We make handling equipment for paint shops and sell it through dealers, who install and service it.
They ask for a six-axis handling robot that carries painting racks between a conveyor and the spray booths.

1. Volume: 1,000 a year.
2. Load: 180 kg with the tool, its centre up to 300 mm in front of the tool mounting face.
3. Reach: 2,702 mm from the turning axis to the wrist centre.
4. Stations stand all round it, so it needs a full turn. A half turn with full load takes 3 s at most.
5. It comes with a carrier for our racks. They weigh up to 35 kg, are lifted from beneath and kept level, and their undersides lie 1.1 m above the floor. Each has six sockets, 18 mm wide and 30 mm deep, in two rows 330 mm apart. Measured from mid-length they lie at -885, 250 and 885 mm in one row, and at 885, -250 and -885 mm in the other. The middle 350 mm is free and open to one side.
6. Other tools must fit too: mounting face to ISO 9409-1-160-6-M10, with 8 mm air and eight signal cores on the upper arm.
7. It is anchored to concrete within 1,150 mm square.
8. A separate controller feeds it: 400 V three-phase, 5 kVA.
9. Paint dust, 5 to 40 °C, outside the explosion zones.
10. People load one station. While the arm points there, over at least 20° of its turn, it gives a two-channel safety signal.
11. Complete, it weighs 1,700 kg at most. Dealers move it with a 2 t truck, forks 140 × 50 mm, or by crane.
12. Dealers change any motor on site with hand tools.

We have machining, sheet metal, welding, painting and assembly, and suppliers of castings, forgings, mouldings, gears, springs, electronics and drive parts.

**Design reasoning**

## What 180 kg asks of each axis

The load weighs 1.77 kN. Its centre lies 525 mm from the bend axis: 225 to the mounting face and 300 beyond. The arm's own weight is an estimate until it is weighed.

| Axis | Worst demand | Drive, rated / peak |
|---|---|---|
| Swing | 5.5 kN m to start and stop | 3.1 / 7.8 kN m |
| Shoulder | about 10.2 kN m, of which a balancer takes 5.9 | 4.9 / 12.2 kN m |
| Elbow | 1.77 × 1.79 m = 3.2, with the arm 4.4 kN m | 4.9 / 12.2 kN m |
| Roll, bend | 1.77 × 0.525 m = 0.93, with the wrist 0.96 kN m | 1.0 / 2.8 and 1.0 / 2.9 kN m |
| Twist | nothing on its axis | 0.65 kN m, or 180 kg at 0.37 m aside |

The swing's figure follows from the 3 s and the 5 kVA. Speeding up evenly for half the way and braking for the other half takes the arm to 120°/s, or 2.09 rad/s, in 1.5 s. With about 2,900 kg m², 2,900 × 2.09 / 1.5 = 4.0 kN m, but that draws about 9 kW for a moment. So the controller caps the whole arm at 5 kVA and leaves the swing 2.8 kW at the arm; the other axes share the rest.

The swing then starts with 5.5 kN m up to 0.51 rad/s, in 2,900 × 0.51 / 5,500 = 0.27 s. At 2.8 kW it reaches 1.86 rad/s in another 2,900 × (1.86² − 0.51²) / (2 × 2,800) = 1.66 s, and 5.5 kN m stops it in 2,900 × 1.86 / 5,500 = 0.98 s. Together that is 0.07 + 2.18 + 0.91 = 3.16 rad, just over a half turn, in 2.9 s.

The elbow decides the large motor. A 3.7 kW one gives 23.5 N m × 194 × 0.9 = 4.1 kN m, less than the 4.4 it must hold. The 4.4 kW one reaches the reducer's 4.9. The shoulder takes the same motor, reducer and pinion.

## Reach at the height of the racks

The shoulder stands 325 mm ahead of the swing axis. The lower arm is 1,150 mm long, and the wrist centre lies 1,225 ahead of the elbow and 300 above it, so 1,261 away. With the lower arm 76° forward, 325 + 1,116 + 1,261 = 2,702 mm.

In that position the wrist centre is 928 mm above the robot's base. Over a rack at 1.1 m it must be at 1,588 mm, so the base stands 660 mm up.

| Choice | Taken | Weighed | Why it loses |
|---|---|---|---|
| Standing | 660 mm pedestal | base on the floor | reach falls to 2.55 m at rack height |
| Shoulder | drive with gas balancer | drive alone | must hold 10.2 kN m, twice its rating |
| Wrist motors | behind the elbow | at the wrist | their cables cross a roll of ±360° in paint dust |
| Swing stop | sliding | fixed | a 50 mm pin at 278 mm radius alone costs 10° of the full turn |

## Swing, stops and the safety signal

A hollow reducer leaves the middle free for the cables. The motor stands on the turret and drives the reducer's 110-tooth centre gear.

The turret's stop pin pushes a slider along a 40 mm bar, and the slider meets a buffer only after the full turn. Crushable buffers take 120 kN × 54 mm = 6.5 kJ at the swing and 100 kN × 52 mm = 5.2 kJ at the shoulder. With the drive cut and the load's centre 300 mm ahead of the mounting face, hits at 125 and 115°/s would bring about 6.9 and 5.6 kJ. Buffers of 140 and 120 kN would take that, but load pins, sockets, bar and bushes up to 20% more. So the drives are limited to 110°/s at the swing and 100°/s at the shoulder. The swing's hit is then 6.9 × (110 / 125)² = 5.3 kJ. The shoulder's is 4.4 × (100 / 115)² + 1.2 = 4.5 kJ, of which 1.2 come from the weight sinking over the stroke. The half turn needs only 1.86 rad/s, or 107°/s. Both sums must be done again for the weighed arm.

A switch with two positive-opening contacts hangs on the turret's side. A dog on the base, 255 mm long with its ramps, lifts its plunger by 4 mm over about 27° of swing. The roller passes at 1.92 rad/s × 0.4 m = 0.77 m/s, of 1 m/s allowed.

## Lower arm, balancer and forearm

The lower arm is a hollow iron casting with 16 mm walls. At the shoulder's peak torque its narrowest section, taken as an ellipse, sees about 30 MPa. The balancer pulls 25 to 35 kN over its stroke. At full reach, on a lever of 174 mm, that is an estimated 5.9 kN m. It takes 34 kN, though, where an even rise gives about 33, and nitrogen filled at 20 °C pulls 5% less at 5 °C. The shoulder may then have to hold 4.8 of its 4.9 kN m, so the filling must be settled with the balancer's maker before release.

The forearm is an aluminium tube, 158 mm across with 20 mm walls. Iron would weigh 2.6 times as much, on an elbow with 10% in hand.

Inside it a tube drives the bend axis, and a solid shaft within that tube drives the twist. Both are located at the wrist. The tube's bearing at the root slides, because 40 K lengthens the aluminium about 0.3 mm more than the steel.

## Pedestal and its eight screws

An emergency stop tilts the base with an estimated 56 kN m, which pulls about 41 kN on the worst of eight M20 screws. Nuts can't be reached, since the screws stand over closed rails, so the top plate is tapped.

A class 12.9 screw breaks at 245 mm² × 1,220 MPa = 299 kN, and S235 thread bears 8.1 kN per mm. That takes 37 mm of full thread, so the plate is 40 mm thick, with 38 under the milled pads. Of the twelve floor anchors, the same moment pulls the worst with about 56 kN m × 683 mm / 2,356,000 mm² = 16 kN. The stop's sideways force adds to that over the pedestal's 660 mm. Its share, and the anchors' depth in the concrete, must be worked out before release.

## Rack carrier

Two 1,850 mm rails of 30 × 3 mm square tube hang under the wrist on a 235 mm post, with six tapered pins pointing up. With a rack resting on the rail ends, 86 N × 755 mm / 2,657 mm³ = 24 MPa at the welds. That is at rest; the swing's sideways pull and the welds' fatigue have yet to be reckoned. A load of 180 kg would give about 125 MPa there, so heavy work takes its own tool. Only its weight holds the rack down, and a full-speed swing at full reach pulls it outward at 1.92² × 2.7 = 10.0 m/s², as much as gravity, so a tall one can tip off its pins. The carrier needs a latch. Where it can grip the racks, what drives it and how it reports that it is shut are still to be worked out.

## Pieces

| Pieces | Material | Process, and what it asks |
|---|---|---|
| Base, turret, lower arm, elbow housing, wrist housings, reducer cap | ductile iron | cored sand casting: drafted walls, core openings, stock on seats |
| Forearm | A356, T6 | cored sand casting with flat ends |
| Gear case and cover | A356 | gravity die casting: open shapes without cores |
| Root flange | aluminium 6061 | turned, so that both seats are true |
| Spur gears, balancer pins | 16MnCr5 | turned, case hardened, ground; gears hobbed |
| Long shafts | hardened shafting | sawn, keyways milled |
| Spindles, cross shafts, stop pins | 42CrMo4 | turned |
| Tool flange | C45 | turned, drilled |
| Pedestal | S235 | sawn tube and cut plate, welded; pads milled afterwards |
| Transport brackets | S235 | sawn tube and laser-cut plate, welded |
| Covers and cable brackets | DC01, S355 | laser cut, some bent |
| Board covers | PC-ABS | injection moulded, 3,000 a year |
| Loom pan | ABS | vacuum formed |
| Rack carrier | aluminium 6061 | sawn, laser cut, turned, welded |

Motors with brakes and absolute encoders, cycloidal reducers, mitre gears, bearings, seals, buffers and the balancer are bought.

## Cables away from paint

One plug at the rear of the base takes the arm's own power and signals. The gripper's air and signal cores enter through two fittings beside it. The wires lie loose in one turn round the swing axis, so that 1.35 m of loom shares the ±180°. They then rise through a 78 mm sleeve and follow the lower arm in clamps. No cable passes the elbow housing. The air hose and signal cores end there, at two capped fittings. The three encoder boards sit under gasketed covers and the supply board inside the base. Lip seals close the joints.

## Building and servicing

Weld and anchor the pedestal. Join turret and base on the bench and bolt them down. Add the lower arm with both its reducers, then the elbow housing and the balancer. The forearm arrives as a unit with its shafts and wrist body. The wrist's housing, reducers and gears follow, then loom and tool.

Each motor leaves with its pinion after four screws and two plugs. The arm must be propped first, because the brake leaves too. Unloaded it can also fly up, as the balancer's 5.9 kN m beats its own 10.2 − 1.77 × 2.90 = 5.1, so the shoulder needs a bolted strut that holds both ways. Its seats on turret and lower arm are still to be worked out, for 10.2 − 5.9 = 4.3 kN m downward at full reach with the load on, or 4.8 in the cold, and nearly as much upward. With the forearm folded back, about nine tenths of the elbow's 4.4 kN m help the balancer instead, which makes 5.9 − (10.2 − 1.9 × 4.4) = 4.1 kN m. Pairs of reamed holes take a gauge that finds each joint's zero again.

## Check against the brief

1. 1,000 a year: processes chosen for it; not costed.
2. 180 kg, 300 mm ahead: not shown yet. By the sums the rated torques hold it, but with only about 5% in hand at the roll, on an estimated weight, and less at the shoulder in the cold. The balancer's filling must be settled, and the arm weighed and tested.
3. Reach: met, 2,702 mm.
4. Full turn: met. Half turn in 3 s: 2.9 s by the sum with the power capped, to be tested.
5. Racks: met by size, with 14 mm pins in 18 mm sockets; safe holding missed until the latch is worked out; the welds' strength in the swing and in fatigue is open; level running to be tested.
6. Mounting face, air and signals: met. A tool that brings its own locating pin needs the one in the flange drawn out first.
7. Floor: met, 1,022 mm square over the feet; the anchors' hold is open.
8. 400 V: met. 5 kVA: to be met by the controller's cap. The swing's motor gives 2.8 / 0.9 = 3.1 kW, which leaves 1.9 for losses and for holding the other axes at a power factor of 1, and less with a plain rectifier. So the controller's power factor must be specified, and the draw measured during the half turn.
9. Dust and heat: to be tested.
10. Safety signal: met, 27°, while the arm reaches forward; missed while it leans back. Over its base it can then reach the station without a signal, so the controller must bar that, told by a second two-channel switch on the shoulder. The switch's seat, cam and switching angle are still to be worked out. It must be wired in series with the first, as only one of the inlet's 48 contacts is free.
11. Mass: about 1,420 kg, to be weighed. Forks: they fit the pockets, 164 × 84 mm inside; the lift is to be tried. Crane: four lugs with 32 mm eyes; the strength of lugs and brackets is to be calculated, then proved by a test lift.
12. Motor change: missed at the shoulder until its strut is worked out; the other motors to be tried on the first arm.

Weak spots: the elbow's urethane pads, which suit a stalled drive but not a full-speed hit, and must give way to crushable buffers, still to be sized, with the stop pins set further apart to make room; and the wrist, where castings pass each other by an estimated 3 to 5 mm at full bend, so the first ones must be measured.

## An arm that can still overrun, fly up or drop its rack

The model that follows lacks the elbow's buffers, the shoulder's switch and strut, and the rack latch. All of them hold up its release.

design.py (build123d, millimetres) builds the pieces and their assembly, and ends with product, the parts list, where each made piece names the folder of its shop programs. Its other words: bodies: what moves as one, the first standing still; joins: how the copies of a body hold; joints: a tree, each at 0 in the pose drawn; loops: pins that close a linkage; couples: gears, screws, belts and cables; followers: pushed along until they touch; order: each copy with the way it comes from, and how far; show: about six seconds of the product at work; stands: false if it is held, hung or bolted down; mounted: what a wall, door or bench holds; yearly: how many are made in a year; spec: the ratings, loads, sizes and flows of such a product; drives: what moves each axis; tools: tool points with their payload; harnesses: wires and cables with their ends, holds and runs, cut to length. Part 1 of 6:

FILE: design.py
"""Six-axis handling robot, 180 kg payload and 2,702 mm reach, on a welded pedestal, with a rack frame as its tool.

Each link is drawn in its home pose: the arm points along -x, the motors of shoulder and elbow along -y ("near").
"""

import math
from collections import defaultdict
from functools import cache
from typing import NamedTuple

from build123d import *


# ---------------------------------------------------------------- standards

PITCH = {3: 0.5, 4: 0.7, 5: 0.8, 6: 1, 8: 1.25, 10: 1.5, 12: 1.75, 16: 2, 20: 2.5}
CLEARANCE = {3: 3.4, 4: 4.5, 5: 5.5, 6: 6.6, 8: 9, 10: 11, 12: 13.5, 16: 17.5, 20: 22}
HEAD = {3: 5.5, 4: 7, 5: 8.5, 6: 10, 8: 13, 10: 16, 12: 18, 16: 24, 20: 30}  # ISO 4762
HEX_KEY = {3: 2.5, 4: 3, 5: 4, 6: 5, 8: 6, 10: 8, 12: 10, 16: 14, 20: 17}
PIPE = {"1/8": (9.728, 0.907, 8.8), "1/4": (13.157, 1.337, 11.8), "3/8": (16.662, 1.337, 15.25)}  # major, pitch, drill
KEYS = {15: (5, 3, 2.3), 20: (6, 3.5, 2.8), 22: (6, 3.5, 2.8), 30: (8, 3.1, 2.2), 34: (8, 3.1, 2.2), 35: (10, 5, 3.3), 45: (8, 3.1, 2.2)}  # DIN 6885: width, depth in shaft, in hub
BEARINGS = {"6202": (15, 35, 11), "6204": (20, 47, 14), "6806": (30, 42, 7), "6813": (65, 85, 10), "6822": (110, 140, 16), "6902": (15, 28, 7),
            "6907": (35, 55, 10), "NNF 5007": (35, 62, 36)}
LEAD_IN = 0.5
SEAL_LEAD_IN = (4, 5)  # DIN 3760: the cone before a seal's track is so much thinner at its tip, and so long
SHIM, SHIMS = 0.5, {15: (15, 21), 34: (35, 45)}  # DIN 988, by the seat's diameter
PRESS = 0.03
BEARING_FIT = 0.01
END_ROOM = 0.5  # behind a bearing that floats
SLIP = 0.03
PLAY = 0.06
GLUE_LINE = 0.1
LIP_SQUEEZE = 0.7
DRAFT = 1.5
STOCK = 3
POINT = 0.3  # length of a 118 degree drill point, in diameters
BACKLASH = 0.15
PLUG_LENGTH = 8
CLINCH_HOLE = 8.7  # self-clinching nut M6
FITTING_THREAD = (16, 1.5, 8)  # diameter, pitch, length
SMALL_DOWEL, CARRIER_DOWEL, ROOT_DOWEL, BASE_DOWEL = (10, 24), (12, 30), (12, 80), (16, 60)  # ISO 2338
DIAMOND_SHANK, DIAMOND_HEAD, DIAMOND_FIT = (10, 12), (12, 12), 0.01  # diamond pin: d and length of its m6 shank and its g6 head
DIAMOND_LAND, DIAMOND_FLANK = 4, 30  # the width of its two lands, and the angle of its flats
HOME_HOLE = (6, 8)


class Holes(NamedTuple):
    """Like holes; each spot is a plane on the face, its z pointing out of the metal."""
    spots: list
    d: float
    depth: float
    thread: float = 0
    pitch: float = 0
    thread_depth: float = 0
    counterbore: tuple = ()
    reamed: bool = False


class Seat(NamedTuple):
    """A round face with its stepped bores (d, depth), or with a spigot left standing on it."""
    plane: Plane
    face: float
    steps: tuple = ()
    spigot: float = 0
    clear: float = 12


class Flat(NamedTuple):
    """A pad that is milled flat."""
    plane: Plane
    length: float
    width: float
    clear: float = 12


class Groove(NamedTuple):
    """A slot that an end mill cuts along the plane's x, between two centres."""
    plane: Plane
    start: float
    end: float
    depth: float
    width: float = 10


class Buffer(NamedTuple):
    """A one-shot crash buffer: a steel tube with a urethane nose, which folds at a steady force and is renewed afterwards."""
    d: float
    length: float
    kilonewtons: float
    stroke: float
    bore: float = 0


class Motor(NamedTuple):
    flange: float
    lug: float
    pilot: float
    pilot_height: float
    bolt_circle: float
    bolt: int
    shaft: int
    shoulder: float
    reach: float
    end_screw: int
    stator: float
    brake: float
    cap: float
    cap_length: float


class Reducer(NamedTuple):
    """Two-stage cycloidal unit. Heights count from the carrier's mounting face."""
    outer: float
    pilot: float
    waist: float
    hub: float
    bore: float
    plate: float
    disc: float
    hold: float
    face: float
    flange: tuple
    bolts: tuple  # count, circle, size
    pins: int
    pin: float
    throw: float
    module: float
    sun: int
    planet: int
    eccentric: float
    post: tuple  # radius, length, width

    @property
    def top(self):
        return self.plate + 2 * self.disc + 1 + self.hold

    @property
    def crank_radius(self):
        return self.module * (self.sun + self.planet) / 2

    @property
    def pin_radius(self):
        return self.hub / 2 - self.pin * 0.8

    @property
    def ratio(self):
        return self.pins * self.planet / self.sun


class Gear(NamedTuple):
    """Outside and inside are steps (d, end height) from z = 0; the teeth span two heights."""
    module: float
    teeth: int
    span: tuple
    outside: tuple
    inside: tuple
    keyway: float = 0
    relief: float = 0
    keyed: bool = True


class Circlip(NamedTuple):
    """DIN 471 on a shaft, DIN 472 in a bore; edge is the diameter of its free edge, and lug the height of its two eyes above the groove's floor."""
    din: int
    d: float
    groove: float
    thickness: float
    edge: float
    lug: float

    @property
    def width(self):
        return self.thickness + 0.1


SHAFT_CLIP, TAIL_CLIP, CROSS_CLIP = Circlip(471, 15, 14.3, 1, 19, 3.6), Circlip(471, 30, 28.6, 1.5, 35.5, 5), Circlip(472, 47, 49.5, 1.75, 41, 6.4)


def top(z, x=0, y=0):
    return Plane((x, y, z), (1, 0, 0), (0, 0, 1))


def under(z, x=0, y=0):
    return Plane((x, y, z), (1, 0, 0), (0, 0, -1))


def near(y, x=0, z=0):
    return Plane((x, y, z), (1, 0, 0), (0, -1, 0))


def far(y, x=0, z=0):
    return Plane((x, y, z), (-1, 0, 0), (0, 1, 0))


def rear(x, y=0, z=0):
    return Plane((x, y, z), (0, 1, 0), (1, 0, 0))


def front(x, y=0, z=0):
    return Plane((x, y, z), (0, -1, 0), (-1, 0, 0))


def polar(radius, angle, centre=(0, 0)):
    return centre[0] + radius * math.cos(math.radians(angle)), centre[1] + radius * math.sin(math.radians(angle))


def spots(plane, points):
    return [Plane(plane.from_local_coords((u, v, 0)), plane.x_dir, plane.z_dir) for u, v in points]


def circle_of(plane, count, d):
    return spots(plane, [polar(d / 2, (k + 0.5) * 360 / count) for k in range(count)])


def clocked(plane, angle):
    return Plane(plane.location * Rot(0, 0, angle))


def tapped(where, size, depth):
    return Holes(where, round(size - PITCH[size], 1), depth + 3 * PITCH[size], size, PITCH[size], depth)


def drilled(where, size, depth, sunk=0):
    return Holes(where, CLEARANCE[size], depth + 1, counterbore=(HEAD[size] + 1, sunk) if sunk else ())


def grease_port(where, size, depth, thread=PLUG_LENGTH + 5, sunk=4):
    major, pitch, d = PIPE[size]
    return Holes([spot.offset(sunk) for spot in where], d, depth + sunk, major, pitch, thread + sunk)


def grease_inlet(face):
    """A port beside a main motor's flange, and the groove under the carrier that leads from it to the reducer's bore."""
    spoke = clocked(face, GREASE_ANGLE)
    behind = Plane(spoke.offset(-MOTOR_WALL).origin, spoke.x_dir, -spoke.z_dir)
    return spots(spoke, [(GREASE_RADIUS, 0)])[0], Groove(behind, MAIN.bore / 2, GREASE_RADIUS, 3)


def fitting_holes(where, depth):
    """For the fittings of the gripper's lines."""
    d, pitch, length = FITTING_THREAD
    return Holes(where, d - pitch, depth, d, pitch, length + 3)


def dowel_holes(where, dowel):
    """Reamed holes for half of a dowel (d, length)."""
    return Holes(where, dowel[0], dowel[1] / 2 + 1, reamed=True)


def diamond_hole(spot, end):
    """A reamed hole for a diamond pin's shank or head."""
    return Holes([spot], end[0], end[1] + 1, reamed=True)


def home_holes(*where):
    """Each joint has one on either side; a gauge with two pins drops into the pair when the axis stands at zero."""
    return Holes(list(where), *HOME_HOLE, reamed=True)


def seal_track(d, end):
    """Steps of a shaft under a lip seal, with the lead-in at their end."""
    less, length = SEAL_LEAD_IN
    return (d, end - length), (d, end, d - less)


def key_seat(d, z):
    """The floor of a shaft's keyway, on +x."""
    return clocked(rear(d / 2 - KEYS[d][1], 0, z), 90)


def bearing_seat(name, depth=0):
    """An M7 bore (d, depth) for a bearing's outer ring."""
    _, d, width = BEARINGS[name]
    return d - BEARING_FIT, depth or width


def sliding_seat(name, depth=0):
    """An H7 bore (d, depth) for an outer ring that slides in and floats."""
    _, d, width = BEARINGS[name]
    return d + BEARING_FIT, (depth or width) + END_ROOM


def post_points(unit):
    """Two through bolts in each of the carrier's three posts."""
    radius, length, _ = unit.post
    return [polar(side * length / 2, a + 90, polar(radius, a)) for a in POST_ANGLES for side in (1, -1)]


# ---------------------------------------------------------------- axes and pose

SHOULDER_X, SHOULDER_Z = -325, 650
LOWER_ARM, ELBOW_OFFSET, FOREARM, WRIST = 1150, 300, 1225, 225
POSE = {"swing": -46, "shoulder": 36, "elbow": 6, "roll": 0, "bend": -60, "twist": 44}
RANGE = {"swing": (-180, 180), "shoulder": (-60, 76), "elbow": (-86, 90), "roll": (-360, 360), "bend": (-130, 130), "twist": (-360, 360)}
SPEED = {"swing": 110, "shoulder": 100, "elbow": 125, "roll": 182, "bend": 175, "twist": 265}
PAYLOAD_KG = 180
EFFICIENCY = 0.9

# ---------------------------------------------------------------- motors, reducers and gears

MAIN_MOTOR = Motor(180, 18, 114.3, 3, 200, 12, 35, 5, 65, 8, 132, 50, 100, 40)
SHOULDER_MOTOR = MAIN_MOTOR._replace(stator=146)
WRIST_MOTOR = Motor(130, 12, 110, 6, 145, 8, 22, 11, 60, 6, 112, 42, 74, 35)
MOTOR_TORQUE = {MAIN_MOTOR: (23.5, 60), SHOULDER_MOTOR: (28.4, 71), WRIST_MOTOR: (8.34, 23.3)}  # rated, peak N m
MOTOR_TOP_SPEED = 4500  # rpm, with the field weakened; the rated torque holds to 1,500 rpm, and the axes' top speeds take 3,000 to 4,100
MOTOR_SCREW = 12

SWING = Reducer(440, 380, 380, 350, 140, 42, 16, 22, 12, (55, 85), (16, 410, 12), 52, 10, 2, 2, 66, 48, 60, (116, 40, 56))
MAIN = Reducer(325, 284, 268, 250, 58, 48, 21, 26, 14, (50, 80), (16, 305, 12), 52, 7, 1.5, 1.5, 19, 71, 56, (76, 24, 44))
ROLL = Reducer(282, 248, 236, 224, 54, 28, 11, 21, 9, (18, 36), (16, 264, 8), 52, 8, 1.2, 1.25, 39, 54, 40, (67, 26, 32))
BEND = Reducer(221, 186, 178, 164, 34, 28, 11, 16, 9, (30, 46), (12, 204, 10), 40, 6, 1.2, 1.25, 15, 51, 32, (56, 20, 18))
TWIST = Reducer(183, 154, 154, 136, 26, 22, 9, 12, 8, (20, 36), (12, 169, 8), 40, 4, 1, 1, 22, 47, 28, (40, 10, 20))
REDUCER_TORQUE = {"swing": 3136, "shoulder": 4900, "elbow": 4900, "roll": 1568, "bend": 1225, "twist": 784}  # rated N m
REDUCER_PEAK = 2.5  # times that while speeding up
ROLL_MOMENT = 7000  # N m of tilting that the roll reducer's bearings carry while running, and half of what they bear in an emergency stop
CRANK_ANGLES, POST_ANGLES = (90, 210, 330), (30, 150, 270)
PILOT_LAND, CARRIER_RECESS = 12, 4
SWING_CARRIER_BOLTS = [polar(155, 15 + 30 * k) for k in range(12)]
MAIN_CARRIER_BOLTS = [polar(110, 90 * k + a) for k in range(4) for a in (-17, 0, 17)]
TWIST_CARRIER_BOLTS = [polar(60, 15 + 30 * k) for k in range(12)]
# Pins share the torque of each carrier that has only six bolts. The bend carrier is centred by its pilot, so it has one diamond pin; its bolts hold 3,400 N m by friction.
CARRIER_DOWELS = {ROLL: [polar(80, angle) for angle in CRANK_ANGLES], BEND: [polar(68, CRANK_ANGLES[0])]}
# Grease goes in on one side of a reducer and out on the other. The bend reducer has three ways for it through its carrier and discs
GREASE_RADIUS, GREASE_ANGLE = 113, 209
GREASE_WAY, GREASE_WAYS = 8, {BEND: [polar(30, angle) for angle in POST_ANGLES]}

CENTRE_WHEEL_TEETH, CENTRE_WHEEL_SPAN = 110, (113, 133)
SWING_PINION = Gear(2.5, 26, (52, 74), ((55, 52), (70, 74)), ((35, 62), (44, 74)))
MAIN_PINION = Gear(MAIN.module, MAIN.sun, (141, 159), (*seal_track(55, 80), (31.5, 159)), ((35, 70), (9, 159)), keyway=52, relief=16)
ROLL_PINION = Gear(2, 31, (44, 58), ((34, 44), (66, 58)), ((22, 51), (30, 58)))
WRIST_PINION = Gear(2, 42, (10, 24), ((34, 10), (88, 24), (34, 51)), ((22, 51),))
ROLL_WHEEL = Gear(2, 57, (0, 14), ((118, 14),), ((45 - PRESS, 14),))
BEND_WHEEL = Gear(2, 42, (0, 16), ((88, 16),), ((30 + SLIP, 16),))
TWIST_WHEEL = Gear(2, 42, (8, 22), ((BEARINGS["6806"][0] + BEARING_FIT, BEARINGS["6806"][2]), (33, 8), (88, 22)), ((15 + SLIP, 18), (46, 22)))
CHEEK_WHEEL = Gear(2, 27, (10, 24), ((32, 10), (58, 24)), ((20 + BEARING_FIT + SLIP, 24),))
CHEEK_IDLER = Gear(2, 29, (0, 14), ((62, 14),), (bearing_seat("6202"), (31, 14)), keyed=False)
BEND_MITRE = dict(module=2.5, teeth=24, face=11, bore=34, web=35, hub=50, back=54, grub=(6, 8, 45))  # grub: size, length and height of the set screw
TWIST_MITRE = dict(module=2, teeth=20, face=9, bore=15, web=15, hub=28, back=32, grub=(4, 6, 26.5))

# ---------------------------------------------------------------- pedestal

PEDESTAL, PEDESTAL_HEIGHT = 770, 660
TUBE, TUBE_RADIUS = 140, 12
TUBE_WALL = 6
TOP_PLATE, TOP_RAIL_HEIGHT = 40, 120  # plate and rails are flush and make one band
TOP_EDGE = 1.5  # chamfer round the flame-cut plate
FOOT_PLATE, GUSSET_PLATE = 20, 12
SKIM = 2  # milled off under the base's feet after welding
TIP_ROOM = 24  # holes in the top rails for the tap and the tips of the base screws
BASE_DOWEL_SUNK = 24
TOP_PLATE_Z, LOW_RAIL_Z = PEDESTAL_HEIGHT + SKIM - TOP_PLATE, 158
LEG_AT = (PEDESTAL - TUBE) / 2
LEG_LENGTH = TOP_PLATE_Z - FOOT_PLATE
RAIL_LENGTH = PEDESTAL - 2 * TUBE
FOOT, FOOT_OFFSET = 280, 56
ANCHORS = [(168, 168), (168, 35), (35, 168)]  # from the leg's centre
GUSSET_RUN, GUSSET_RISE, GUSSET_AT = 104, 205, -46

# ---------------------------------------------------------------- base: z = 0 is its underside

BASE_PLATE, BASE_RELIEF, BASE_PLATE_TOP, BASE_SPOT_Z = 600, 10, 48, 46
BASE_PAD, BASE_PAD_AT = 120, 236
BASE_BOLTS = [(sx * a, sy * b) for sx in (1, -1) for sy in (1, -1) for a, b in ((265, 205), (205, 265))]
DRUM_RADIUS, DRUM_TOP = 242, 301
DRUM_PANEL_ANGLE, DRUM_PANEL, DRUM_PAD = -119, (26, 215), (10, 245)  # a shallow panel round a pad: degrees wide, height of the ledge
BOX_X, BOX_WIDTH, BOX_TOP = 440, 344, 240
NOSE_BOX_X, NOSE_BOX_WIDTH, NOSE_BOX_TOP = -268, 244, 178
NOSE_FACE = Plane(Pos(NOSE_BOX_X, 0, BASE_RELIEF) * Rot(0, DRAFT, 0) * front(0, 0, 96).location)
NOSE_COVER, NOSE_SCREWS = (184, 104, 3), [(u, v) for u in (-80, 80) for v in (-38, 38)]
NOSE_WINDOW = 50  # to look at the loom under the swing axis
SWING_FACE_Z, BASE_CEILING_Z = 220, 185
SLEEVE_D, SLEEVE_BORE, SLEEVE_LENGTH = 90, 78, 212
THROAT = (73, 86, 5, 20)  # a liner for 3 inch conduit keeps the loom off the sleeve's edge: bore, rim, its height, length
PANEL = rear(BOX_X, 0, 124)
PANEL_SIZE, PANEL_SHEET, PANEL_WINDOW = (324, 212), 5, (270, 160)
PANEL_SCREWS = [(u, v) for u in (-149, 0, 149) for v in (-94, 0, 94) if u or v]
INLET_AT, INLET_CUTOUT, INLET_SCREWS = (60, 0), (36, 84), [(u, v) for u in (-16, 16) for v in (-51.5, 51.5)]  # heavy-duty housing, size 16B
INLET_DEPTH, INLET_PITCH = 16, 6.5
EARTH_AT, SCREEN_AT, BASE_EARTH = (112, 40), (-112, 0), top(26, 385, 127)
USER_INLETS = {"air": (5, -20), "signal": (-35, -20)}  # for the gripper's air and signals
BASE_LOCATING = [(x, y) for x in (-110, 110) for y in (-272, 272)]
BASE_DOWELS = BASE_LOCATING[::3]
# Swing stop: the turret's pin pushes a slider along a bar in a trough, so that the axis has its full turn before the slider meets a buffer
# The bar lies under the pin's path. The push is 48 off it at most and the bushes span 60, so the slider would lock at a friction of 0.62; PTFE has 0.2 or less.
SWING_STOP_RADIUS, STOP_BAR_AT, STOP_BAR_D, STOP_BAR_LENGTH = 278, (280, 244), 40, 334
STOP_SLIDER, SLIDER_NOSE, SLIDER_BUSH, SLIDER_PLAY = (70, 60, 60), (30, 27), (STOP_BAR_D, 44, 30), 0.3
# At full reach and speed, with the load 300 ahead of the flange, the swing carries 5.3 kJ. A buffer takes 6.5, with 340 MPa on the pin's socket, 230 on the bushes and 650 in the bar's hard skin.
SLIDER_BUFFER = Buffer(54, 76, 120, 54, STOP_BAR_D - PLAY - PRESS)
STOP_HOUSING_X, STOP_HOUSING_TOP, TROUGH, TROUGH_END, TROUGH_FLOOR = 333, 268, (238, 314), 151, 206
STOP_EAR, STOP_EAR_TOP = (270, 312, 145, 167), 297
SLIDER_TRAVEL = TROUGH_END - SLIDER_BUFFER.length - STOP_SLIDER[1] / 2
# The trough's outer wall is milled, and keeps the slider upright.
SLIDER_REACH = TROUGH_END - SLIDER_BUFFER.length + SLIDER_BUFFER.stroke
SLIDER_GUIDE = Groove(clocked(top(STOP_HOUSING_TOP, STOP_BAR_AT[0] + STOP_SLIDER[0] / 2 + SLIDER_PLAY - 5), 90), -SLIDER_REACH, SLIDER_REACH, 56)
STOP_BAR_SCREWS = [(STOP_BAR_AT[0], side * (TROUGH_END + STOP_BAR_LENGTH / 2) / 2) for side in (1, -1)]
# The swing reducer is filled and drained at the floor of its sump, and the old grease leaves through the turret
SWING_INLET, SUMP_HOLE = far(DRUM_RADIUS - 5, 0, 203), top(SWING_FACE_Z - 4, 0, 122)
# Zone switch. Its dog stands on the base's far rear corner, and the dog's length sets the zone: 69 to 97 degrees of swing
SWITCH_FACE, SWITCH_SCREWS = near(-219, 315, 345), [(u, v) for u in (-11, 11) for v in (0, -20)]
SWITCH_SOCKET, PLUNGER_TIP, PLUNGER, PLUNGER_STROKE = far(-32, 0, 28), far(-99, 0, 27), (10, 24), 7
PLUNGER_AT = SWITCH_FACE.from_local_coords(PLUNGER_TIP.origin)
# The plunger's roller stands out of its fork, and the head is turned so that the axle points at the swing axis
ROLLER_D, ROLLER_WIDTH, ROLLER_AXLE, ROLLER_PROUD, ROLLER_AIR = 9, 4, 2.5, 2.5, 0.2
ROLLER_TURN = math.degrees(math.atan2(PLUNGER_AT.Y, PLUNGER_AT.X))
DOG, DOG_RAMP, DOG_LIFT, DOG_SHEET = (20, 30, 220), 30, 4, 5
DOG_FOOT, DOG_REACH, DOG_SCREWS = clocked(top(BASE_SPOT_Z, 265, 265), 45), 34, [(0, -14), (0, 14)]
DOG_HEIGHT = PLUNGER_AT.Z + DOG_LIFT - DOG[0] / 2 - BASE_SPOT_Z
BASE_PADS = [Flat(under(0, sx * BASE_PAD_AT, sy * BASE_PAD_AT), BASE_PAD + 4, BASE_PAD + 4) for sx in (1, -1) for sy in (1, -1)]
BASE_CEILING = Seat(under(BASE_CEILING_Z), 360)
BASE_SEAT = Seat(top(SWING_FACE_Z + CARRIER_RECESS), 390, ((SWING.hub, CARRIER_RECESS), (SLEEVE_D, 40)))
BASE_SPOT_FACES = [Seat(spot, 40) for spot in spots(top(BASE_SPOT_Z), BASE_BOLTS)] + [Seat(DOG_FOOT, 84)]
BASE_REAR = Flat(PANEL, BOX_WIDTH + 10, BOX_TOP)
BASE_HOLES = {"feet": drilled(spots(top(BASE_SPOT_Z), BASE_BOLTS), 20, BASE_SPOT_Z),
              "locating": Holes(spots(top(BASE_PLATE_TOP), BASE_LOCATING), BASE_DOWEL[0], BASE_PLATE_TOP - 6, reamed=True),
              "carrier": drilled(spots(top(SWING_FACE_Z), SWING_CARRIER_BOLTS), 16, SWING_FACE_Z - BASE_CEILING_Z),
              "panel": tapped(spots(PANEL, PANEL_SCREWS), 6, 14),
              "nose window": Holes([NOSE_FACE], NOSE_WINDOW, 24),
              "nose cover": tapped(spots(NOSE_FACE, NOSE_SCREWS), 6, 11),
              "stop bar": Holes([side(way * (STOP_BAR_LENGTH / 2 + 2), *STOP_BAR_AT) for side, way in ((near, -1), (far, 1))], STOP_BAR_D, 21),
              "bar screws": tapped(spots(top(STOP_EAR_TOP), STOP_BAR_SCREWS), 8, 37)._replace(counterbore=(CLEARANCE[8], 20)),
              "trough drain": Holes([far(BOX_WIDTH / 2 - 2, STOP_BAR_AT[0], TROUGH_FLOOR + 4)], 10, 30),
              "grease inlet": grease_port([SWING_INLET], "1/4", SWING_INLET.origin.Y - SUMP_HOLE.origin.Y + 2),
              "sump": Holes([SUMP_HOLE], 10, SUMP_HOLE.origin.Z - SWING_INLET.origin.Z),
              "dog": tapped(spots(DOG_FOOT, DOG_SCREWS), 8, 18),
              "home": home_holes(far(DRUM_RADIUS - 5.6, 0, DRUM_TOP - 18)),
              "earth": tapped([under(BASE_RELIEF, BASE_EARTH.origin.X, BASE_EARTH.origin.Y)], 6, 19)}

# ---------------------------------------------------------------- turret: in the base's frame

TURRET_PARTING, DECK_Z, CENTRE_BOSS_Z, SWING_MOTOR_Z = -112, 305, 392, 411
SWING_MOTOR_ANGLE = 4
SWING_MOTOR_AT = polar(SWING_PINION.module * (SWING_PINION.teeth + CENTRE_WHEEL_TEETH) / 2, SWING_MOTOR_ANGLE)
MOTOR_WALL, SHOULDER_FACE_Y, RECESS_RADIUS = 30, -70, 134
# Control points (x, z) of the cheek: at its parting, round its rim, and round the crown of its outer face.
CHEEK_EDGE = [(-490, 650), (-442, 768), (-325, 814), (-200, 792), (-75, 756), (50, 694), (150, 614), (226, 522), (232, 420), (232, 335),
              (228, 309), (150, 309), (-80, 309), (-300, 309), (-405, 309), (-446, 350), (-444, 430), (-432, 530)]
CHEEK_RIM = [(-470, 650), (-428, 754), (-324, 794), (-204, 772), (-82, 737), (40, 677), (136, 600), (207, 515), (212, 420), (212, 345),
             (205, 322), (140, 322), (-80, 322), (-298, 322), (-395, 325), (-427, 358), (-424, 430), (-412, 532)]
CHEEK_CROWN = [(-150, 440), (-135, 490), (-100, 520), (-60, 532), (-15, 530), (30, 515), (70, 490), (100, 450), (115, 400), (120, 350),
               (115, 322), (70, 322), (-20, 322), (-100, 322), (-140, 322), (-152, 345), (-154, 375), (-153, 405)]
CHEEK_INNER_Y, CHEEK_RIM_Y, CHEEK_CROWN_Y = -95, -172, -240
CHEEK_FLAT = top(797.5, SHOULDER_X, TURRET_PARTING)  # the casting stands on it while its underside is milled
CHEEK_ROOM = [(-260, 660), (-225, 776), (-70, 728), (40, 668), (135, 592), (205, 510), (208, 385), (100, 385), (-150, 385),
              (-270, 385), (-290, 335), (-420, 335), (-414, 520), (-360, 570), (-280, 590)]
CHEEK_ROOM_CROWN = [(-150, 525), (-120, 570), (-50, 575), (15, 555), (70, 520), (110, 470), (125, 392), (60, 392), (-90, 392),
                    (-140, 392), (-160, 392), (-180, 395), (-182, 440), (-175, 470), (-162, 495)]
DECK_ROWS = [(-222, -225, 338, 312, 364), (TURRET_PARTING, -255, 346, 310, 380), (20, -252, 290, 313, 377), (241, -246, 268, 318, 372)]  # y, x0, x1, z0, z1
DECK_ROOM, DECK_ROOM_TOP = [(-232, -196, 20), (318, -196, 20), (322, -112), (270, 20), (252, 196, 20), (-228, 196, 20)], 352
CHEEK_CABLE_HOLE, CHEEK_WINDOW = (-160, 455), (20, 560)
CHEEK_BOSSES, CHEEK_BOSS_Y, CHEEK_PAD = [(x, z) for z in (485, 425) for x in (-32, 52)], -244, (-44, 64, 366, 388)
FORK_Y, FORK_Z = 238, 345
FORK_PADS = [*(near(-FORK_Y, x, FORK_Z) for x in (-180, 205)), *(far(FORK_Y, x, FORK_Z) for x in (-180, 150))]
FORK_BOLTS = [(-33, 0), (33, 0)]
PIVOT_X, PIVOT_Z, PIVOT_FACE_Y, CRANK_RADIUS = 200, 460, 179, 175  # balancer
PIN_SEAT, PIN_DEPTH, PIN_FLANGE, PIN_COLLAR, EYE_BEARING = 45, 36, 76, 8, "NNF 5007"
PIN_JOURNAL, _, EYE_WIDTH = BEARINGS[EYE_BEARING]
STOP_RADIUS, STOP_LENGTH, STOP_D, STOP_SOCKET, SWING_SOCKET, STOP_BOSS, BUFFER_D = 205, 82, 50, 40, 48, 88, 80
STOP_GAP = STOP_LENGTH - STOP_SOCKET + 3  # between the faces that two pins stand on
STOP_OVERRUN = {"shoulder": 41, "elbow": 20}  # degrees between the pins' centres at a software limit; the buffer touches two degrees later
TURRET_STOP_ANGLE = -28
# A block on the turret's pin points a buffer each way along the path of the arm's pins. The shoulder carries 3.3 kJ, and its weight adds 1.2 on the stroke.
# A buffer takes 5.2 kJ, with 270 MPa of bending in the pins and 370 MPa on their sockets' walls
ARM_BUFFER, BUFFER_STUD, STOP_BLOCK, STOP_BLOCK_MITRE = Buffer(40, 75, 100, 52), (8, 10), (70, 40, 76), 16
PIVOT_PIN = far(PIVOT_FACE_Y, PIVOT_X, PIVOT_Z)
SWING_MOTOR_FACE = top(SWING_MOTOR_Z, *SWING_MOTOR_AT)
SHOULDER_MOTOR_FACE = near(SHOULDER_FACE_Y - MOTOR_WALL, SHOULDER_X, SHOULDER_Z)
SHOULDER_CARRIER = far(SHOULDER_FACE_Y, SHOULDER_X, SHOULDER_Z)
TURRET_STOP = far(SHOULDER_FACE_Y + MAIN.flange[1] - STOP_GAP, *polar(STOP_RADIUS, TURRET_STOP_ANGLE, (SHOULDER_X, SHOULDER_Z)))
SWING_STOP = under(312, -SWING_STOP_RADIUS)
# A collar joins the shoulder's seat to the cheek, and flares out toward the deck
COLLAR_RADIUS, FLARE_RADIUS, FLARE_AT = 148, 170, polar(24, -35, (SHOULDER_X, SHOULDER_Z))
MAIN_SEAL, SWING_SEAL, TUBE_SEAL, TRUNNION_SEAL = (55, 78, 12), (SLEEVE_D, 115, 12), (42, 55, 7), (65, 85, 8)  # DIN 3760
SEAL_DEPTH = 18
MOTOR_STEPS = ((MAIN_MOTOR.pilot, 5), (MAIN_SEAL[1], SEAL_DEPTH), (62, MOTOR_WALL + 1))
TRUNK_D, ARM_LOOM_D = 28, 23
CLAMP_SIZE = {TRUNK_D: (30, 59, 42), ARM_LOOM_D: (30, 50, 36)}  # DIN 3015, groups 4 and 3
CLAMP_SCREWS = {d: [(0, -pitch / 2), (0, pitch / 2)] for d, pitch in ((TRUNK_D, 40), (ARM_LOOM_D, 33))}
DECK_CLAMP = clocked(top(370, -165, 195), 143)
MAST_ANGLE, MAST_RADIUS, MAST_OFFSET = -13, 68, 18
MAST_FOOT, MAST_SCREWS = Plane(Rot(0, 0, MAST_ANGLE) * Pos(-MAST_RADIUS, MAST_OFFSET, CENTRE_BOSS_Z)), [(-32, -28), (-32, 28)]
SWING_OUTLET, (SHOULDER_INLET, SHOULDER_GROOVE) = top(372, 15, 122), grease_inlet(SHOULDER_MOTOR_FACE)
STOP_SEAT, STOP_THREAD, PIN_STEPS = (STOP_BOSS + 8, ((STOP_D, STOP_SOCKET),)), (8, 15), ((PIN_SEAT, PIN_DEPTH + 1),)
# The centre gear's bearing is loaded from the pinion's side, which stands still on the turret: its bore is H7, and is cut with the reducer's pilot
TURRET_UNDER = [Seat(under(DECK_Z), 452, ((SWING.pilot, PILOT_LAND + 1),), clear=8),
                Seat(under(358), 170, (sliding_seat("6822"), (128, 18)), clear=6), Seat(SWING_STOP, STOP_SEAT[0], ((STOP_D, SWING_SOCKET),))]
TURRET_TOP = [Flat(SWING_MOTOR_FACE, 220, 184), Seat(SWING_MOTOR_FACE, 0, ((MAIN_MOTOR.pilot, 5),)),
              Flat(top(CENTRE_BOSS_Z, -38, 40), 200, 114), Seat(top(CENTRE_BOSS_Z), 128, (SWING_SEAL[1:], (100, 17))), Seat(DECK_CLAMP, 64)]
TURRET_NEAR = [Seat(SHOULDER_MOTOR_FACE, 248, MOTOR_STEPS, clear=6), *(Flat(pad, 124, 64) for pad in FORK_PADS[:2]), Flat(SWITCH_FACE, 56, 90)]
TURRET_FAR = [Seat(SHOULDER_CARRIER.offset(CARRIER_RECESS), 302, ((MAIN.hub, CARRIER_RECESS),)), Seat(TURRET_STOP, *STOP_SEAT),
              Seat(PIVOT_PIN, PIN_FLANGE + 4, PIN_STEPS), *(Flat(pad, 124, 64) for pad in FORK_PADS[2:])]
TURRET_HOLES = {"case": tapped(circle_of(clocked(under(DECK_Z), -SWING_MOTOR_ANGLE), *SWING.bolts[:2]), 12, 24),
                "swing motor": tapped(circle_of(SWING_MOTOR_FACE, 4, MAIN_MOTOR.bolt_circle), 12, 21),
                "carrier": drilled(spots(SHOULDER_MOTOR_FACE, MAIN_CARRIER_BOLTS), 16, MOTOR_WALL),
                "shoulder motor": tapped(circle_of(SHOULDER_MOTOR_FACE, 4, MAIN_MOTOR.bolt_circle), 12, 20),
                "forks": tapped([spot for pad in FORK_PADS for spot in spots(pad, FORK_BOLTS)], 16, 26),
                "bosses": tapped(spots(near(CHEEK_BOSS_Y), CHEEK_BOSSES), 10, 14)._replace(depth=40),
                "cheek clamping": drilled([far(CHEEK_INNER_Y, *p) for p in CHEEK_BOSSES], 8, 20),
                "deck clamping": drilled(spots(top(380), [(-212, 140), (238, 184), (292, -70)]), 8, 28),  # for the screws that hold the casting to the table
                "stops": tapped([TURRET_STOP.offset(-STOP_SOCKET), SWING_STOP.offset(-SWING_SOCKET)], *STOP_THREAD),
                "home": home_holes(far(DECK_ROWS[-1][0], 0, FORK_Z), front(SHOULDER_X - COLLAR_RADIUS + 1, SHOULDER_FACE_Y - 10, SHOULDER_Z)),
                "pivot": tapped([PIVOT_PIN.offset(-PIN_DEPTH - 1)], 16, 29),
                "switch": tapped(spots(SWITCH_FACE, SWITCH_SCREWS), 6, 14),
                "mast": tapped(spots(MAST_FOOT, MAST_SCREWS), 8, 16),
                "clamp": tapped(spots(DECK_CLAMP, CLAMP_SCREWS[ARM_LOOM_D]), 6, 14),
                "swing outlet": grease_port([SWING_OUTLET], "3/8", 26, 20),
                "shoulder inlet": grease_port([SHOULDER_INLET], "1/8", MOTOR_WALL)}

# Transport bracket: z points out of its pad
FORK_PLATE, FORK_FOOT = 15, (110, 54)
FORK_TUBE, FORK_TUBE_WALL, FORK_TUBE_LENGTH, FORK_TUBE_AT = (180, 100), 8, 60, (122, 108)
FORK_LUG, FORK_EYE = (110, 82), 32

# ---------------------------------------------------------------- lower arm: the origin lies on the shoulder axis

ELBOW_FACE_Y, ARM_PARTING = 25, 125
ARM_WALL = 16
ARM_LOW_Y, ARM_HIGH_Y = SHOULDER_FACE_Y + MAIN.flange[1], ELBOW_FACE_Y + MAIN.flange[1]
ARM_LOW_RADIUS, ARM_HIGH_RADIUS, ARM_LOW_BACK, ARM_HIGH_BACK, ARM_POCKET = 180, 166, 152, 195, 68
ARM_ROWS = [(20, -168, 158, 26, 142), (170, -182, 136, 28, 160), (320, -168, 118, 38, 178), (490, -155, 113, 50, 190), (660, -142, 119, 64, 196),
            (830, -127, 132, 82, 198), (990, -131, 146, 99, 195), (1135, -150, 153, 110, 185)]  # z, x0, x1, y0, y1
CRANK_ANGLE = math.degrees(math.atan2(PIVOT_Z - SHOULDER_Z, PIVOT_X - SHOULDER_X))  # no moment with the arm upright
CRANK_PIN = far(PIVOT_FACE_Y, *polar(CRANK_RADIUS, CRANK_ANGLE))
ARM_HUBS = [near(ARM_LOW_Y), near(ARM_HIGH_Y, 0, LOWER_ARM)]
ARM_STOPS = [near(ARM_LOW_Y, *polar(STOP_RADIUS, TURRET_STOP_ANGLE - limit + side * STOP_OVERRUN["shoulder"])) for limit, side in zip(RANGE["shoulder"], (1, -1))]
ELBOW_STOP_Y = 46
ARM_ELBOW_STOP = near(ELBOW_STOP_Y + STOP_GAP, 0, LOWER_ARM - STOP_RADIUS)
ELBOW_HOME = Rot(0, 15, 0)
ARM_WINDOWS = [near(81, -8, 735), far(177, -25, 380)]  # core openings
ARM_WINDOW, ARM_COVER, ARM_COVER_SHEET, ARM_COVER_CIRCLE = 80, 124, 3, 104
ARM_BOSSES = [near(54, x, z) for x in (-25, 25) for z in (540, 615)]
HUB_LUGS = [near(ARM_LOW_Y + 4, *polar(ARM_LOW_RADIUS + 8, angle)) for angle in (48, 100)]
ARM_LEDGE, ARM_PAD = (-141, -110, 912, 946), near(112, 70, 945)
SADDLE_SCREWS = [(-50, 0), (50, 0)]
ARM_SADDLES = [clocked(far(202, -10, z), 90) for z in (545, 815, 1085)]
# The old grease leaves by the large ports. The small ones take the screws that hold the casting to the table, and are plugged
ARM_PORTS = {"1/8": [far(94, -70, -70), far(ARM_HIGH_BACK - 2, -70, LOWER_ARM - 70)], "3/8": [far(94, 0, 100), far(ARM_HIGH_BACK - 2, 70, LOWER_ARM + 70)]}
ARM_NEAR = [Seat(ARM_HUBS[0], 364, ((MAIN.pilot, PILOT_LAND + 1),)), Seat(ARM_HUBS[1], 336, ((MAIN.pilot, PILOT_LAND + 1),), clear=24),
            *(Seat(stop, *STOP_SEAT) for stop in ARM_STOPS), Seat(ARM_ELBOW_STOP, *STOP_SEAT, clear=24), Seat(ARM_WINDOWS[0], ARM_COVER + 2, clear=20),
            *(Seat(boss, 30) for boss in ARM_BOSSES)]
ARM_FAR = [Seat(CRANK_PIN, PIN_FLANGE + 12, PIN_STEPS), Seat(ARM_WINDOWS[1], ARM_COVER + 2),
           *(Seat(spot, 76) for saddle in ARM_SADDLES for spot in spots(saddle, SADDLE_SCREWS))]
ARM_HOLES = {"cases": tapped([spot for hub in ARM_HUBS for spot in circle_of(hub, *MAIN.bolts[:2])], 12, 24),
             "stops": tapped([stop.offset(-STOP_SOCKET) for stop in (*ARM_STOPS, ARM_ELBOW_STOP)], *STOP_THREAD),
             "home": home_holes(front(3 - ARM_LOW_RADIUS, ARM_LOW_Y + 12), Plane(Pos(0, 0, LOWER_ARM) * ELBOW_HOME * rear(ARM_HIGH_RADIUS, ARM_HIGH_Y + 40).location)),
             "crank pin": tapped([CRANK_PIN.offset(-PIN_DEPTH - 1)], 16, 28),
             "covers": tapped([spot for window in ARM_WINDOWS for spot in circle_of(window, 4, ARM_COVER_CIRCLE)], 5, 11),
             "bosses": tapped(ARM_BOSSES, 6, 9),
             "saddles": tapped([spot for saddle in ARM_SADDLES for spot in spots(saddle, SADDLE_SCREWS)], 8, 15),
             **{size: grease_port(ports, size, 28) for size, ports in ARM_PORTS.items()}}

# ---------------------------------------------------------------- elbow housing: the origin lies on the elbow axis

CHAMBER_FRONT, CHAMBER_REAR, CHAMBER_WALL, ELBOW_RING = -260, -140, 15, 162
CHAMBER_TOP, ROLL_FACE_X = ROLL.outer / 2 + 1, CHAMBER_FRONT - ROLL.flange[1]
ELBOW_MOTOR_FACE = clocked(near(ELBOW_FACE_Y - MOTOR_WALL), 45)
# Each wrist motor: angle round the forearm's axis from +y, pinion, wheel, and the x at which the wheel begins.
WRIST_DRIVES = {"roll": (201, ROLL_PINION, ROLL_WHEEL, -209), "bend": (53, WRIST_PINION, BEND_WHEEL, -193), "twist": (-53, WRIST_PINION, TWIST_WHEEL, -175)}
WRIST_MOTOR_FACES = {axis: rear(CHAMBER_REAR, *polar(pinion.module * (pinion.teeth + wheel.teeth) / 2, angle, (0, ELBOW_OFFSET)))
                     for axis, (angle, pinion, wheel, _) in WRIST_DRIVES.items()}
WEB_EDGE = [(-252, 330), (-256, 200), (-262, 90), (-222, -10), (-135, -108), (-40, -168), (70, -135), (40, 0), (-60, 140), (-146, 150), (-146, 230), (-146, 330)]
WEB_CROWN = [(-240, 300), (-242, 210), (-242, 130), (-228, 62), (-200, 18), (-175, 5), (-160, 30), (-158, 85), (-156, 135), (-156, 175), (-156, 230), (-156, 300)]
WEB_CROWN_Y = -122
WEB_ROOM, WEB_WINDOW = [(-238, 178, 14), (-240, 90, 60), (-190, 16, 40), (-150, -62, 10), (-152, 40), (-98, 124, 10), (-164, 142), (-164, 178, 14)], (-200, 146)
ELBOW_STOPS = [far(ELBOW_STOP_Y, *polar(STOP_RADIUS, 270 + limit + side * STOP_OVERRUN["elbow"])) for limit, side in zip(RANGE["elbow"], (-1, 1))]
GUARD_SHEET, WING_SHEET = 5, 8
GUARD_FACE, GUARD_SCREWS = near(ELBOW_FACE_Y - MOTOR_WALL), [(150, 138), (205, 36)]
GUARD_OUTLINE = [(212, 290, 6), (261, 172, 6), (256, 92, 6), (220, 8, 6), (168, 30, 6), (150, 100, 6), (118, 165, 6), (160, 231, 6)]
GUARD_PORT = clocked(near(GUARD_FACE.origin.Y - GUARD_SHEET, 212, 160), -78)
WING_FACE, WING_SCREWS = near(-149), [(-182, 232), (-182, 268)]
WING_OUTLINE = [(-196, 282, 6), (-196, 215, 6), (-112, 128, 6), (-67, 81, 6), (39, 164, 4), (-5, 220, 4), (-100, 158, 6), (-168, 232, 6), (-168, 282, 6)]
WING_PORT = clocked(near(WING_FACE.origin.Y - WING_SHEET, -46, 143), 218)
USER_OUTLETS = {"air": near(WEB_CROWN_Y - 4, -206, 140), "signal": near(WEB_CROWN_Y - 4, -212, 178)}
WEB_BOSSES, WEB_WALL = [*USER_OUTLETS.values(), near(WEB_CROWN_Y - 4, -192, 88)], 40
ELBOW_SADDLE = clocked(far(146, -200, ELBOW_OFFSET), 90)
STAY_OUTLINE = [(-68, -30, 8), (88, -30, 8), (88, 240, 8), (32, 240, 8), (-10, 90), (-68, 30, 8)]  # from the saddle, up and rearward
STAY_CLAMP = clocked(top(GUARD_SHEET, 60, 215), 90)
CHAMBER_PORTS = {"1/8": [near(-143, -232, 250), near(-142, -232, 300), top(437, -232, 0)], "3/8": [top(437, -180, 50)]}
ELBOW_INLET, ELBOW_GROOVE = grease_inlet(ELBOW_MOTOR_FACE)
# A bearing in the rear wall carries the ends of both long shafts: a motor's peak moves the bend wheel by 0.05 and the twist wheel by 0.01.
# Its bore is H7, so that it slides, and is cut with the roll reducer's pilot
TAIL_SEAT = Seat(front(CHAMBER_REAR - CHAMBER_WALL - 4, 0, ELBOW_OFFSET), 66, (sliding_seat("6806"), (23, 10)))
ELBOW_FRONT = [Seat(front(CHAMBER_FRONT, 0, ELBOW_OFFSET), 360, ((ROLL.pilot, PILOT_LAND + 1),)), TAIL_SEAT]
JAW_FLATS = [Flat(front(CHAMBER_FRONT + 20, side * 151, ELBOW_OFFSET - 20), 24, 220, 28) for side in (1, -1)]  # 278 across, for the vise
ELBOW_REAR = [Flat(rear(CHAMBER_REAR, -2, ELBOW_OFFSET + 6), 308, 280), *(Seat(face, 0, ((WRIST_MOTOR.pilot, 7), (94, CHAMBER_WALL + 2))) for face in WRIST_MOTOR_FACES.values())]

ELBOW_NEAR = [Seat(ELBOW_MOTOR_FACE, 248, MOTOR_STEPS, clear=6), Flat(near(GUARD_FACE.origin.Y, 188, 100), 146, 210, clear=6),
              *(Seat(spot, 34) for spot in spots(WING_FACE, WING_SCREWS) + WEB_BOSSES)]
ELBOW_FAR = [Seat(far(ELBOW_FACE_Y + CARRIER_RECESS), 290, ((MAIN.hub, CARRIER_RECESS),)), *(Seat(stop, *STOP_SEAT) for stop in ELBOW_STOPS),
             *(Seat(spot, 76) for spot in spots(ELBOW_SADDLE, SADDLE_SCREWS))]
ELBOW_HOLES = {"carrier": drilled(spots(ELBOW_MOTOR_FACE, MAIN_CARRIER_BOLTS), 16, MOTOR_WALL),
               "elbow motor": tapped(circle_of(ELBOW_MOTOR_FACE, 4, MAIN_MOTOR.bolt_circle), 12, 20),
               "case": tapped(circle_of(ELBOW_FRONT[0].plane, *ROLL.bolts[:2]), 8, 20),
               "wrist motors": tapped([spot for face in WRIST_MOTOR_FACES.values() for spot in circle_of(face, 4, WRIST_MOTOR.bolt_circle)], 8, 20),
               "stops": tapped([stop.offset(-STOP_SOCKET) for stop in ELBOW_STOPS], *STOP_THREAD),
               "home": home_holes(Plane(ELBOW_HOME * rear(ELBOW_RING, 12).location), top(ELBOW_OFFSET + CHAMBER_TOP, CHAMBER_FRONT + 10)),
               "wing": tapped(spots(WING_FACE, WING_SCREWS), 8, 10),
               "brackets": tapped(spots(GUARD_FACE, GUARD_SCREWS) + spots(ELBOW_SADDLE, SADDLE_SCREWS) + WEB_BOSSES[2:], 8, 15),
               "outlets": fitting_holes(list(USER_OUTLETS.values()), WEB_WALL + 2),
               "elbow inlet": grease_port([ELBOW_INLET], "1/8", MOTOR_WALL),
               **{size: grease_port(ports, size, 58, 25) for size, ports in CHAMBER_PORTS.items()}}

# ---------------------------------------------------------------- forearm and wrist: the origin is the wrist centre

FOREARM_FRONT, FOREARM_ROOT = 216, FOREARM + ROLL_FACE_X
CUFF_RADIUS, FOREARM_RADIUS, ROOT_RADIUS, CUFF_END, ROOT_START = 88, 79, 94, 345, 770
CUFF_BEAD, ROOT_PAD, FOREARM_BOSSES = 3, (816, 872, -28, 28), [near(-ROOT_RADIUS - 4, 830), near(-FOREARM_RADIUS - 6, 728)]
# The casting has flat, dowelled ends, so that it can be machined lying. A turned flange takes the carrier's pilot and the root's bearing
ROOT_FLANGE_RADIUS, ROOT_FLANGE_WIDTH = ROLL.hub / 2 + 5, 50
FOREARM_END = FOREARM_ROOT - ROOT_FLANGE_WIDTH
FOREARM_WALL = 20
ROOT_WALL, ROOT_BORE = 46, 104
SPIGOT, SPIGOT_DEPTH, SLEEVE_SEAT, SLEEVE_SEAT_DEPTH, SLEEVE_SCREWS = 108, 5, 76, 45, (6, 92)  # bearing sleeve
WRIST_FLANGE, WRIST_BOLTS, NECK_RADIUS = 20, (8, 150), 46
WRIST_FLANGE_EDGE = 6  # the flange's rim is rounded for the twist reducer's case at full bend
WRIST_DOWEL, WRIST_DIAMOND = spots(front(FOREARM_FRONT), [polar(WRIST_BOLTS[1] / 2, angle) for angle in (90, -45)])  # they fit one way only
ROOT_SEAL_X, ROOT_BEARING_X = FOREARM_ROOT - 26, FOREARM_ROOT - 12
FOREARM_ENDS = [Seat(front(FOREARM_FRONT), 2 * CUFF_RADIUS + 4), Seat(rear(FOREARM_END), 2 * ROOT_RADIUS + 4)]
FOREARM_PAD = Flat(under(-102, 308), 134, 74)
FOREARM_HOLES = {"wrist": tapped(circle_of(front(FOREARM_FRONT), *WRIST_BOLTS), 10, 33),
                 "wrist dowel": dowel_holes([WRIST_DOWEL], SMALL_DOWEL),
                 "wrist pin": diamond_hole(WRIST_DIAMOND, DIAMOND_SHANK),
                 "carrier": tapped(spots(rear(FOREARM_END), post_points(ROLL)), 12, 32),
                 "carrier dowels": dowel_holes(spots(rear(FOREARM_END), CARRIER_DOWELS[ROLL]), CARRIER_DOWEL),
                 "pad": tapped(spots(FOREARM_PAD.plane, [(-40, 0), (40, 0)]), 8, 16)}
ROOT_FLANGE_HOLES = [drilled(spots(top(ROOT_FLANGE_WIDTH), post_points(ROLL)), 12, ROOT_FLANGE_WIDTH),
                     Holes(spots(top(ROOT_FLANGE_WIDTH), CARRIER_DOWELS[ROLL]), ROOT_DOWEL[0], ROOT_FLANGE_WIDTH + 2, reamed=True),
                     home_holes(far(ROOT_FLANGE_RADIUS, 0, ROOT_FLANGE_WIDTH - 6))]

BEND_FACE_Y, CHEEK_Y, TRUNNION_END, CROSS_BEARING_Y = 62, -64, -84, -48
CROSS_SHAFT_X = -100
IDLER_DISTANCE = CHEEK_WHEEL.module * (CHEEK_WHEEL.teeth + CHEEK_IDLER.teeth) / 2
IDLER_ANGLE = math.degrees(math.acos(CROSS_SHAFT_X / 2 / IDLER_DISTANCE))
CROSS_DEPTH = CROSS_BEARING_Y - TRUNNION_END
CROSS_SPIGOT, MITRE_WAY, MITRE_CORE, PLANET_ROOM = 58, 44, 40, 120
CIRCLIP_Y = CROSS_BEARING_Y - 2 * BEARINGS["6204"][2]
TRUNNION_D, TRUNNION_CHAMFER = BEARINGS["6813"][0] + BEARING_FIT, 1.5
WRIST_BODY_REAR = [Seat(rear(FOREARM_FRONT), 184, ((SPIGOT, SPIGOT_DEPTH), (SLEEVE_SEAT, SLEEVE_SEAT_DEPTH + 1)))]
WRIST_BODY_FAR = [Seat(far(BEND_FACE_Y + CARRIER_RECESS), 184, ((BEND.hub, CARRIER_RECESS),))]
WRIST_BODY_NEAR = [Seat(near(TRUNNION_END), 80, (bearing_seat("6204", CROSS_DEPTH), (MITRE_WAY, 55))), Seat(near(CHEEK_Y + 2), 108, spigot=TRUNNION_D, clear=27)]
WRIST_BODY_PORTS = [top(49, 0, -18), under(-49, 0, -18)]  # grease in and out of the mitre gears' room
WRIST_BODY_HOLES = {"flange": drilled(circle_of(front(FOREARM_FRONT - WRIST_FLANGE - 5), *WRIST_BOLTS), 10, WRIST_FLANGE + 5, sunk=5),
                    "flange dowel": dowel_holes([-WRIST_DOWEL], SMALL_DOWEL),
                    "flange pin": diamond_hole(-WRIST_DIAMOND, DIAMOND_HEAD),
                    "sleeve": tapped(circle_of(rear(FOREARM_FRONT - SPIGOT_DEPTH), *SLEEVE_SCREWS), 5, 12),
                    "carrier": tapped(spots(far(BEND_FACE_Y), post_points(BEND)), 12, 27),
                    "carrier pin": diamond_hole(*spots(far(BEND_FACE_Y), CARRIER_DOWELS[BEND]), DIAMOND_SHANK),
                    "ports": grease_port(WRIST_BODY_PORTS, "1/8", 24),
                    "home": home_holes(top(88, 0, 54))}

TWIST_FACE_X = -211
NOSE_X, NOSE_RADIUS = TWIST_FACE_X + TWIST.flange[1], 92
RING_RADIUS, RING_INNER_Y, RING_Y = 120, 68, BEND_FACE_Y + BEND.flange[0]
CASE_SCREWS = [(x, side * z) for x, z in ((-88, 42), (-124, 31)) for side in (1, -1)]
PAD_RELIEF = 11  # the corner of the gear case's pad is cut back for the wrist body's neck at full bend
# The cone behind the nose and the tapered tip of the cross shaft's boss pass that neck too
NOSE_CONE, CROSS_BOSS_TIP = [(NOSE_RADIUS, -143, 6), (48, -106, 8)], [(26, -2, 8), (29, 22)]
NOSE_PORTS, MITRE_PORT = [top(NOSE_RADIUS - 2, -154), under(2 - NOSE_RADIUS, -154)], far(89, -127)  # grease for the twist reducer and its mitre gears
# The twist reducer locates its input gear, so the bore for that gear's bearing is H7, has end room, and is cut with the reducer's pilot
HOUSING_FRONT = [Seat(front(NOSE_X), 230, ((TWIST.pilot, 18), (PLANET_ROOM, 28), sliding_seat("6204", 42), (MITRE_WAY, 65)))]
HOUSING_FAR = [Seat(far(RING_Y), 246, ((BEND.pilot, RING_Y - RING_INNER_Y),))]
HOUSING_NEAR = [Seat(near(TRUNNION_END, CROSS_SHAFT_X), 72, (bearing_seat("6204", CROSS_DEPTH), (MITRE_WAY, 76))), Seat(near(CHEEK_Y, CROSS_SHAFT_X), 106, spigot=CROSS_SPIGOT, clear=30),
                Flat(near(CHEEK_Y, -142), 22, 160, 30), *(Flat(near(CHEEK_Y, -103, side * 56), 76, 48, 30) for side in (1, -1))]
HOUSING_HOLES = {"twist": tapped(circle_of(front(NOSE_X), *TWIST.bolts[:2]), 8, 17),
                 "bend": tapped(circle_of(far(RING_Y), *BEND.bolts[:2]), 10, 26),
                 "case": tapped(spots(near(CHEEK_Y), CASE_SCREWS), 8, 14),
                 "nose ports": grease_port(NOSE_PORTS, "1/8", 32),
                 "mitre port": grease_port([MITRE_PORT], "1/8", 70),
                 "home": home_holes(top(RING_RADIUS, 0, RING_Y - 8), top(NOSE_RADIUS, NOSE_X + 8))}

CASE_OUTLINE = [(78, 45, 30), (45, 78, 30), (-78, 78, 40), (-151, 37, 24), (-151, -37, 24), (-78, -78, 40), (45, -78, 30), (78, -45, 30)]
CASE_DEPTH, CASE_FLOOR, CASE_RIM, LID_HEIGHT = 38, 20, 10, 16
IDLER_SEAT = top(CASE_FLOOR - 1, *polar(IDLER_DISTANCE, IDLER_ANGLE))
LID_SCREWS = [(x, side * z) for x, z in ((53, 53), (-55, 69), (-112, 50)) for side in (1, -1)]
CASE_BACK = [Flat(under(0, -38), 250, 170), Seat(under(0), 0, (bearing_seat("6813", TRUNNION_SEAL[2] + BEARINGS["6813"][2]), (79, CASE_FLOOR + 1))), Seat(under(0, CROSS_SHAFT_X), 0, ((CROSS_SPIGOT + PLAY, CASE_FLOOR + 1),))]
CASE_FRONT = [Flat(top(CASE_DEPTH, -38), 250, 170), Seat(IDLER_SEAT, 24)]
CASE_HOLES = {"housing": drilled(spots(top(CASE_DEPTH), CASE_SCREWS), 8, CASE_DEPTH, sunk=CASE_DEPTH - 9), "lid": tapped(spots(top(CASE_DEPTH), LID_SCREWS), 5, 13),
              "idler": Holes([IDLER_SEAT], 12, CASE_FLOOR, reamed=True)}
LID_BACK = [Flat(under(0, -38), 250, 170)]
LID_PORT = top(LID_HEIGHT - 2, -54)
LID_HOLES = {"screws": drilled(spots(top(LID_HEIGHT), LID_SCREWS), 5, LID_HEIGHT, sunk=6), "port": grease_port([LID_PORT], "1/8", LID_HEIGHT + 2)}
# The case's twelve screws clamp through the cap's iron flange: 47 kN each puts 440 MPa under a head, and the joint holds 5,700 N m by friction.
# The roof stands 5 above the carrier's screws. The plug lies inside their track, 8 above the planets; the grease leaves by the wrist body's plugs
CAP_FLANGE, CAP_HEIGHT, CAP_ROOF = 25, 47, 9
CAP_SEAT, CAP_RIM = Seat(under(0), 230, ((BEND.pilot, PILOT_LAND + 1), (BEND.waist + 2, BEND.top - BEND.flange[1] + 1))), Seat(top(CAP_FLANGE), 232, spigot=187, clear=24)
CAP_PORT = top(CAP_HEIGHT, 28)
CAP_HOLES = {"screws": drilled(circle_of(top(CAP_FLANGE), *BEND.bolts[:2]), 10, CAP_FLANGE), "port": grease_port([CAP_PORT], "1/8", 16)}

# Tool flange to ISO 9409-1-160-6-M10.
FLANGE_D, FLANGE_CIRCLE, FLANGE_PILOT, FLANGE_PILOT_DEPTH = 200, 160, 100, 6
FLANGE_HEIGHT = WRIST + TWIST_FACE_X + CARRIER_RECESS
FLANGE_HOLES = {"carrier": drilled(spots(top(FLANGE_HEIGHT), TWIST_CARRIER_BOLTS), 8, FLANGE_HEIGHT, sunk=8.5),
                "tool": tapped(circle_of(top(FLANGE_HEIGHT), 6, FLANGE_CIRCLE), 10, FLANGE_HEIGHT + 3),
                "dowel": Holes([top(FLANGE_HEIGHT, FLANGE_CIRCLE / 2)], 10, FLANGE_HEIGHT + 2, reamed=True)}
FLANGE_HOME = home_holes(far(FLANGE_D / 2, 0, FLANGE_HEIGHT / 2))

# The bend shaft is a tube between two spindles, and the twist shaft runs inside it. Both are located at the wrist and float at the elbow
# The tube's counterbored end shuts the twist shaft's locating bearing into the spindle, and leaves room for the eyes of its circlip.
WHEEL_X = {axis: FOREARM + drive[3] for axis, drive in WRIST_DRIVES.items()}
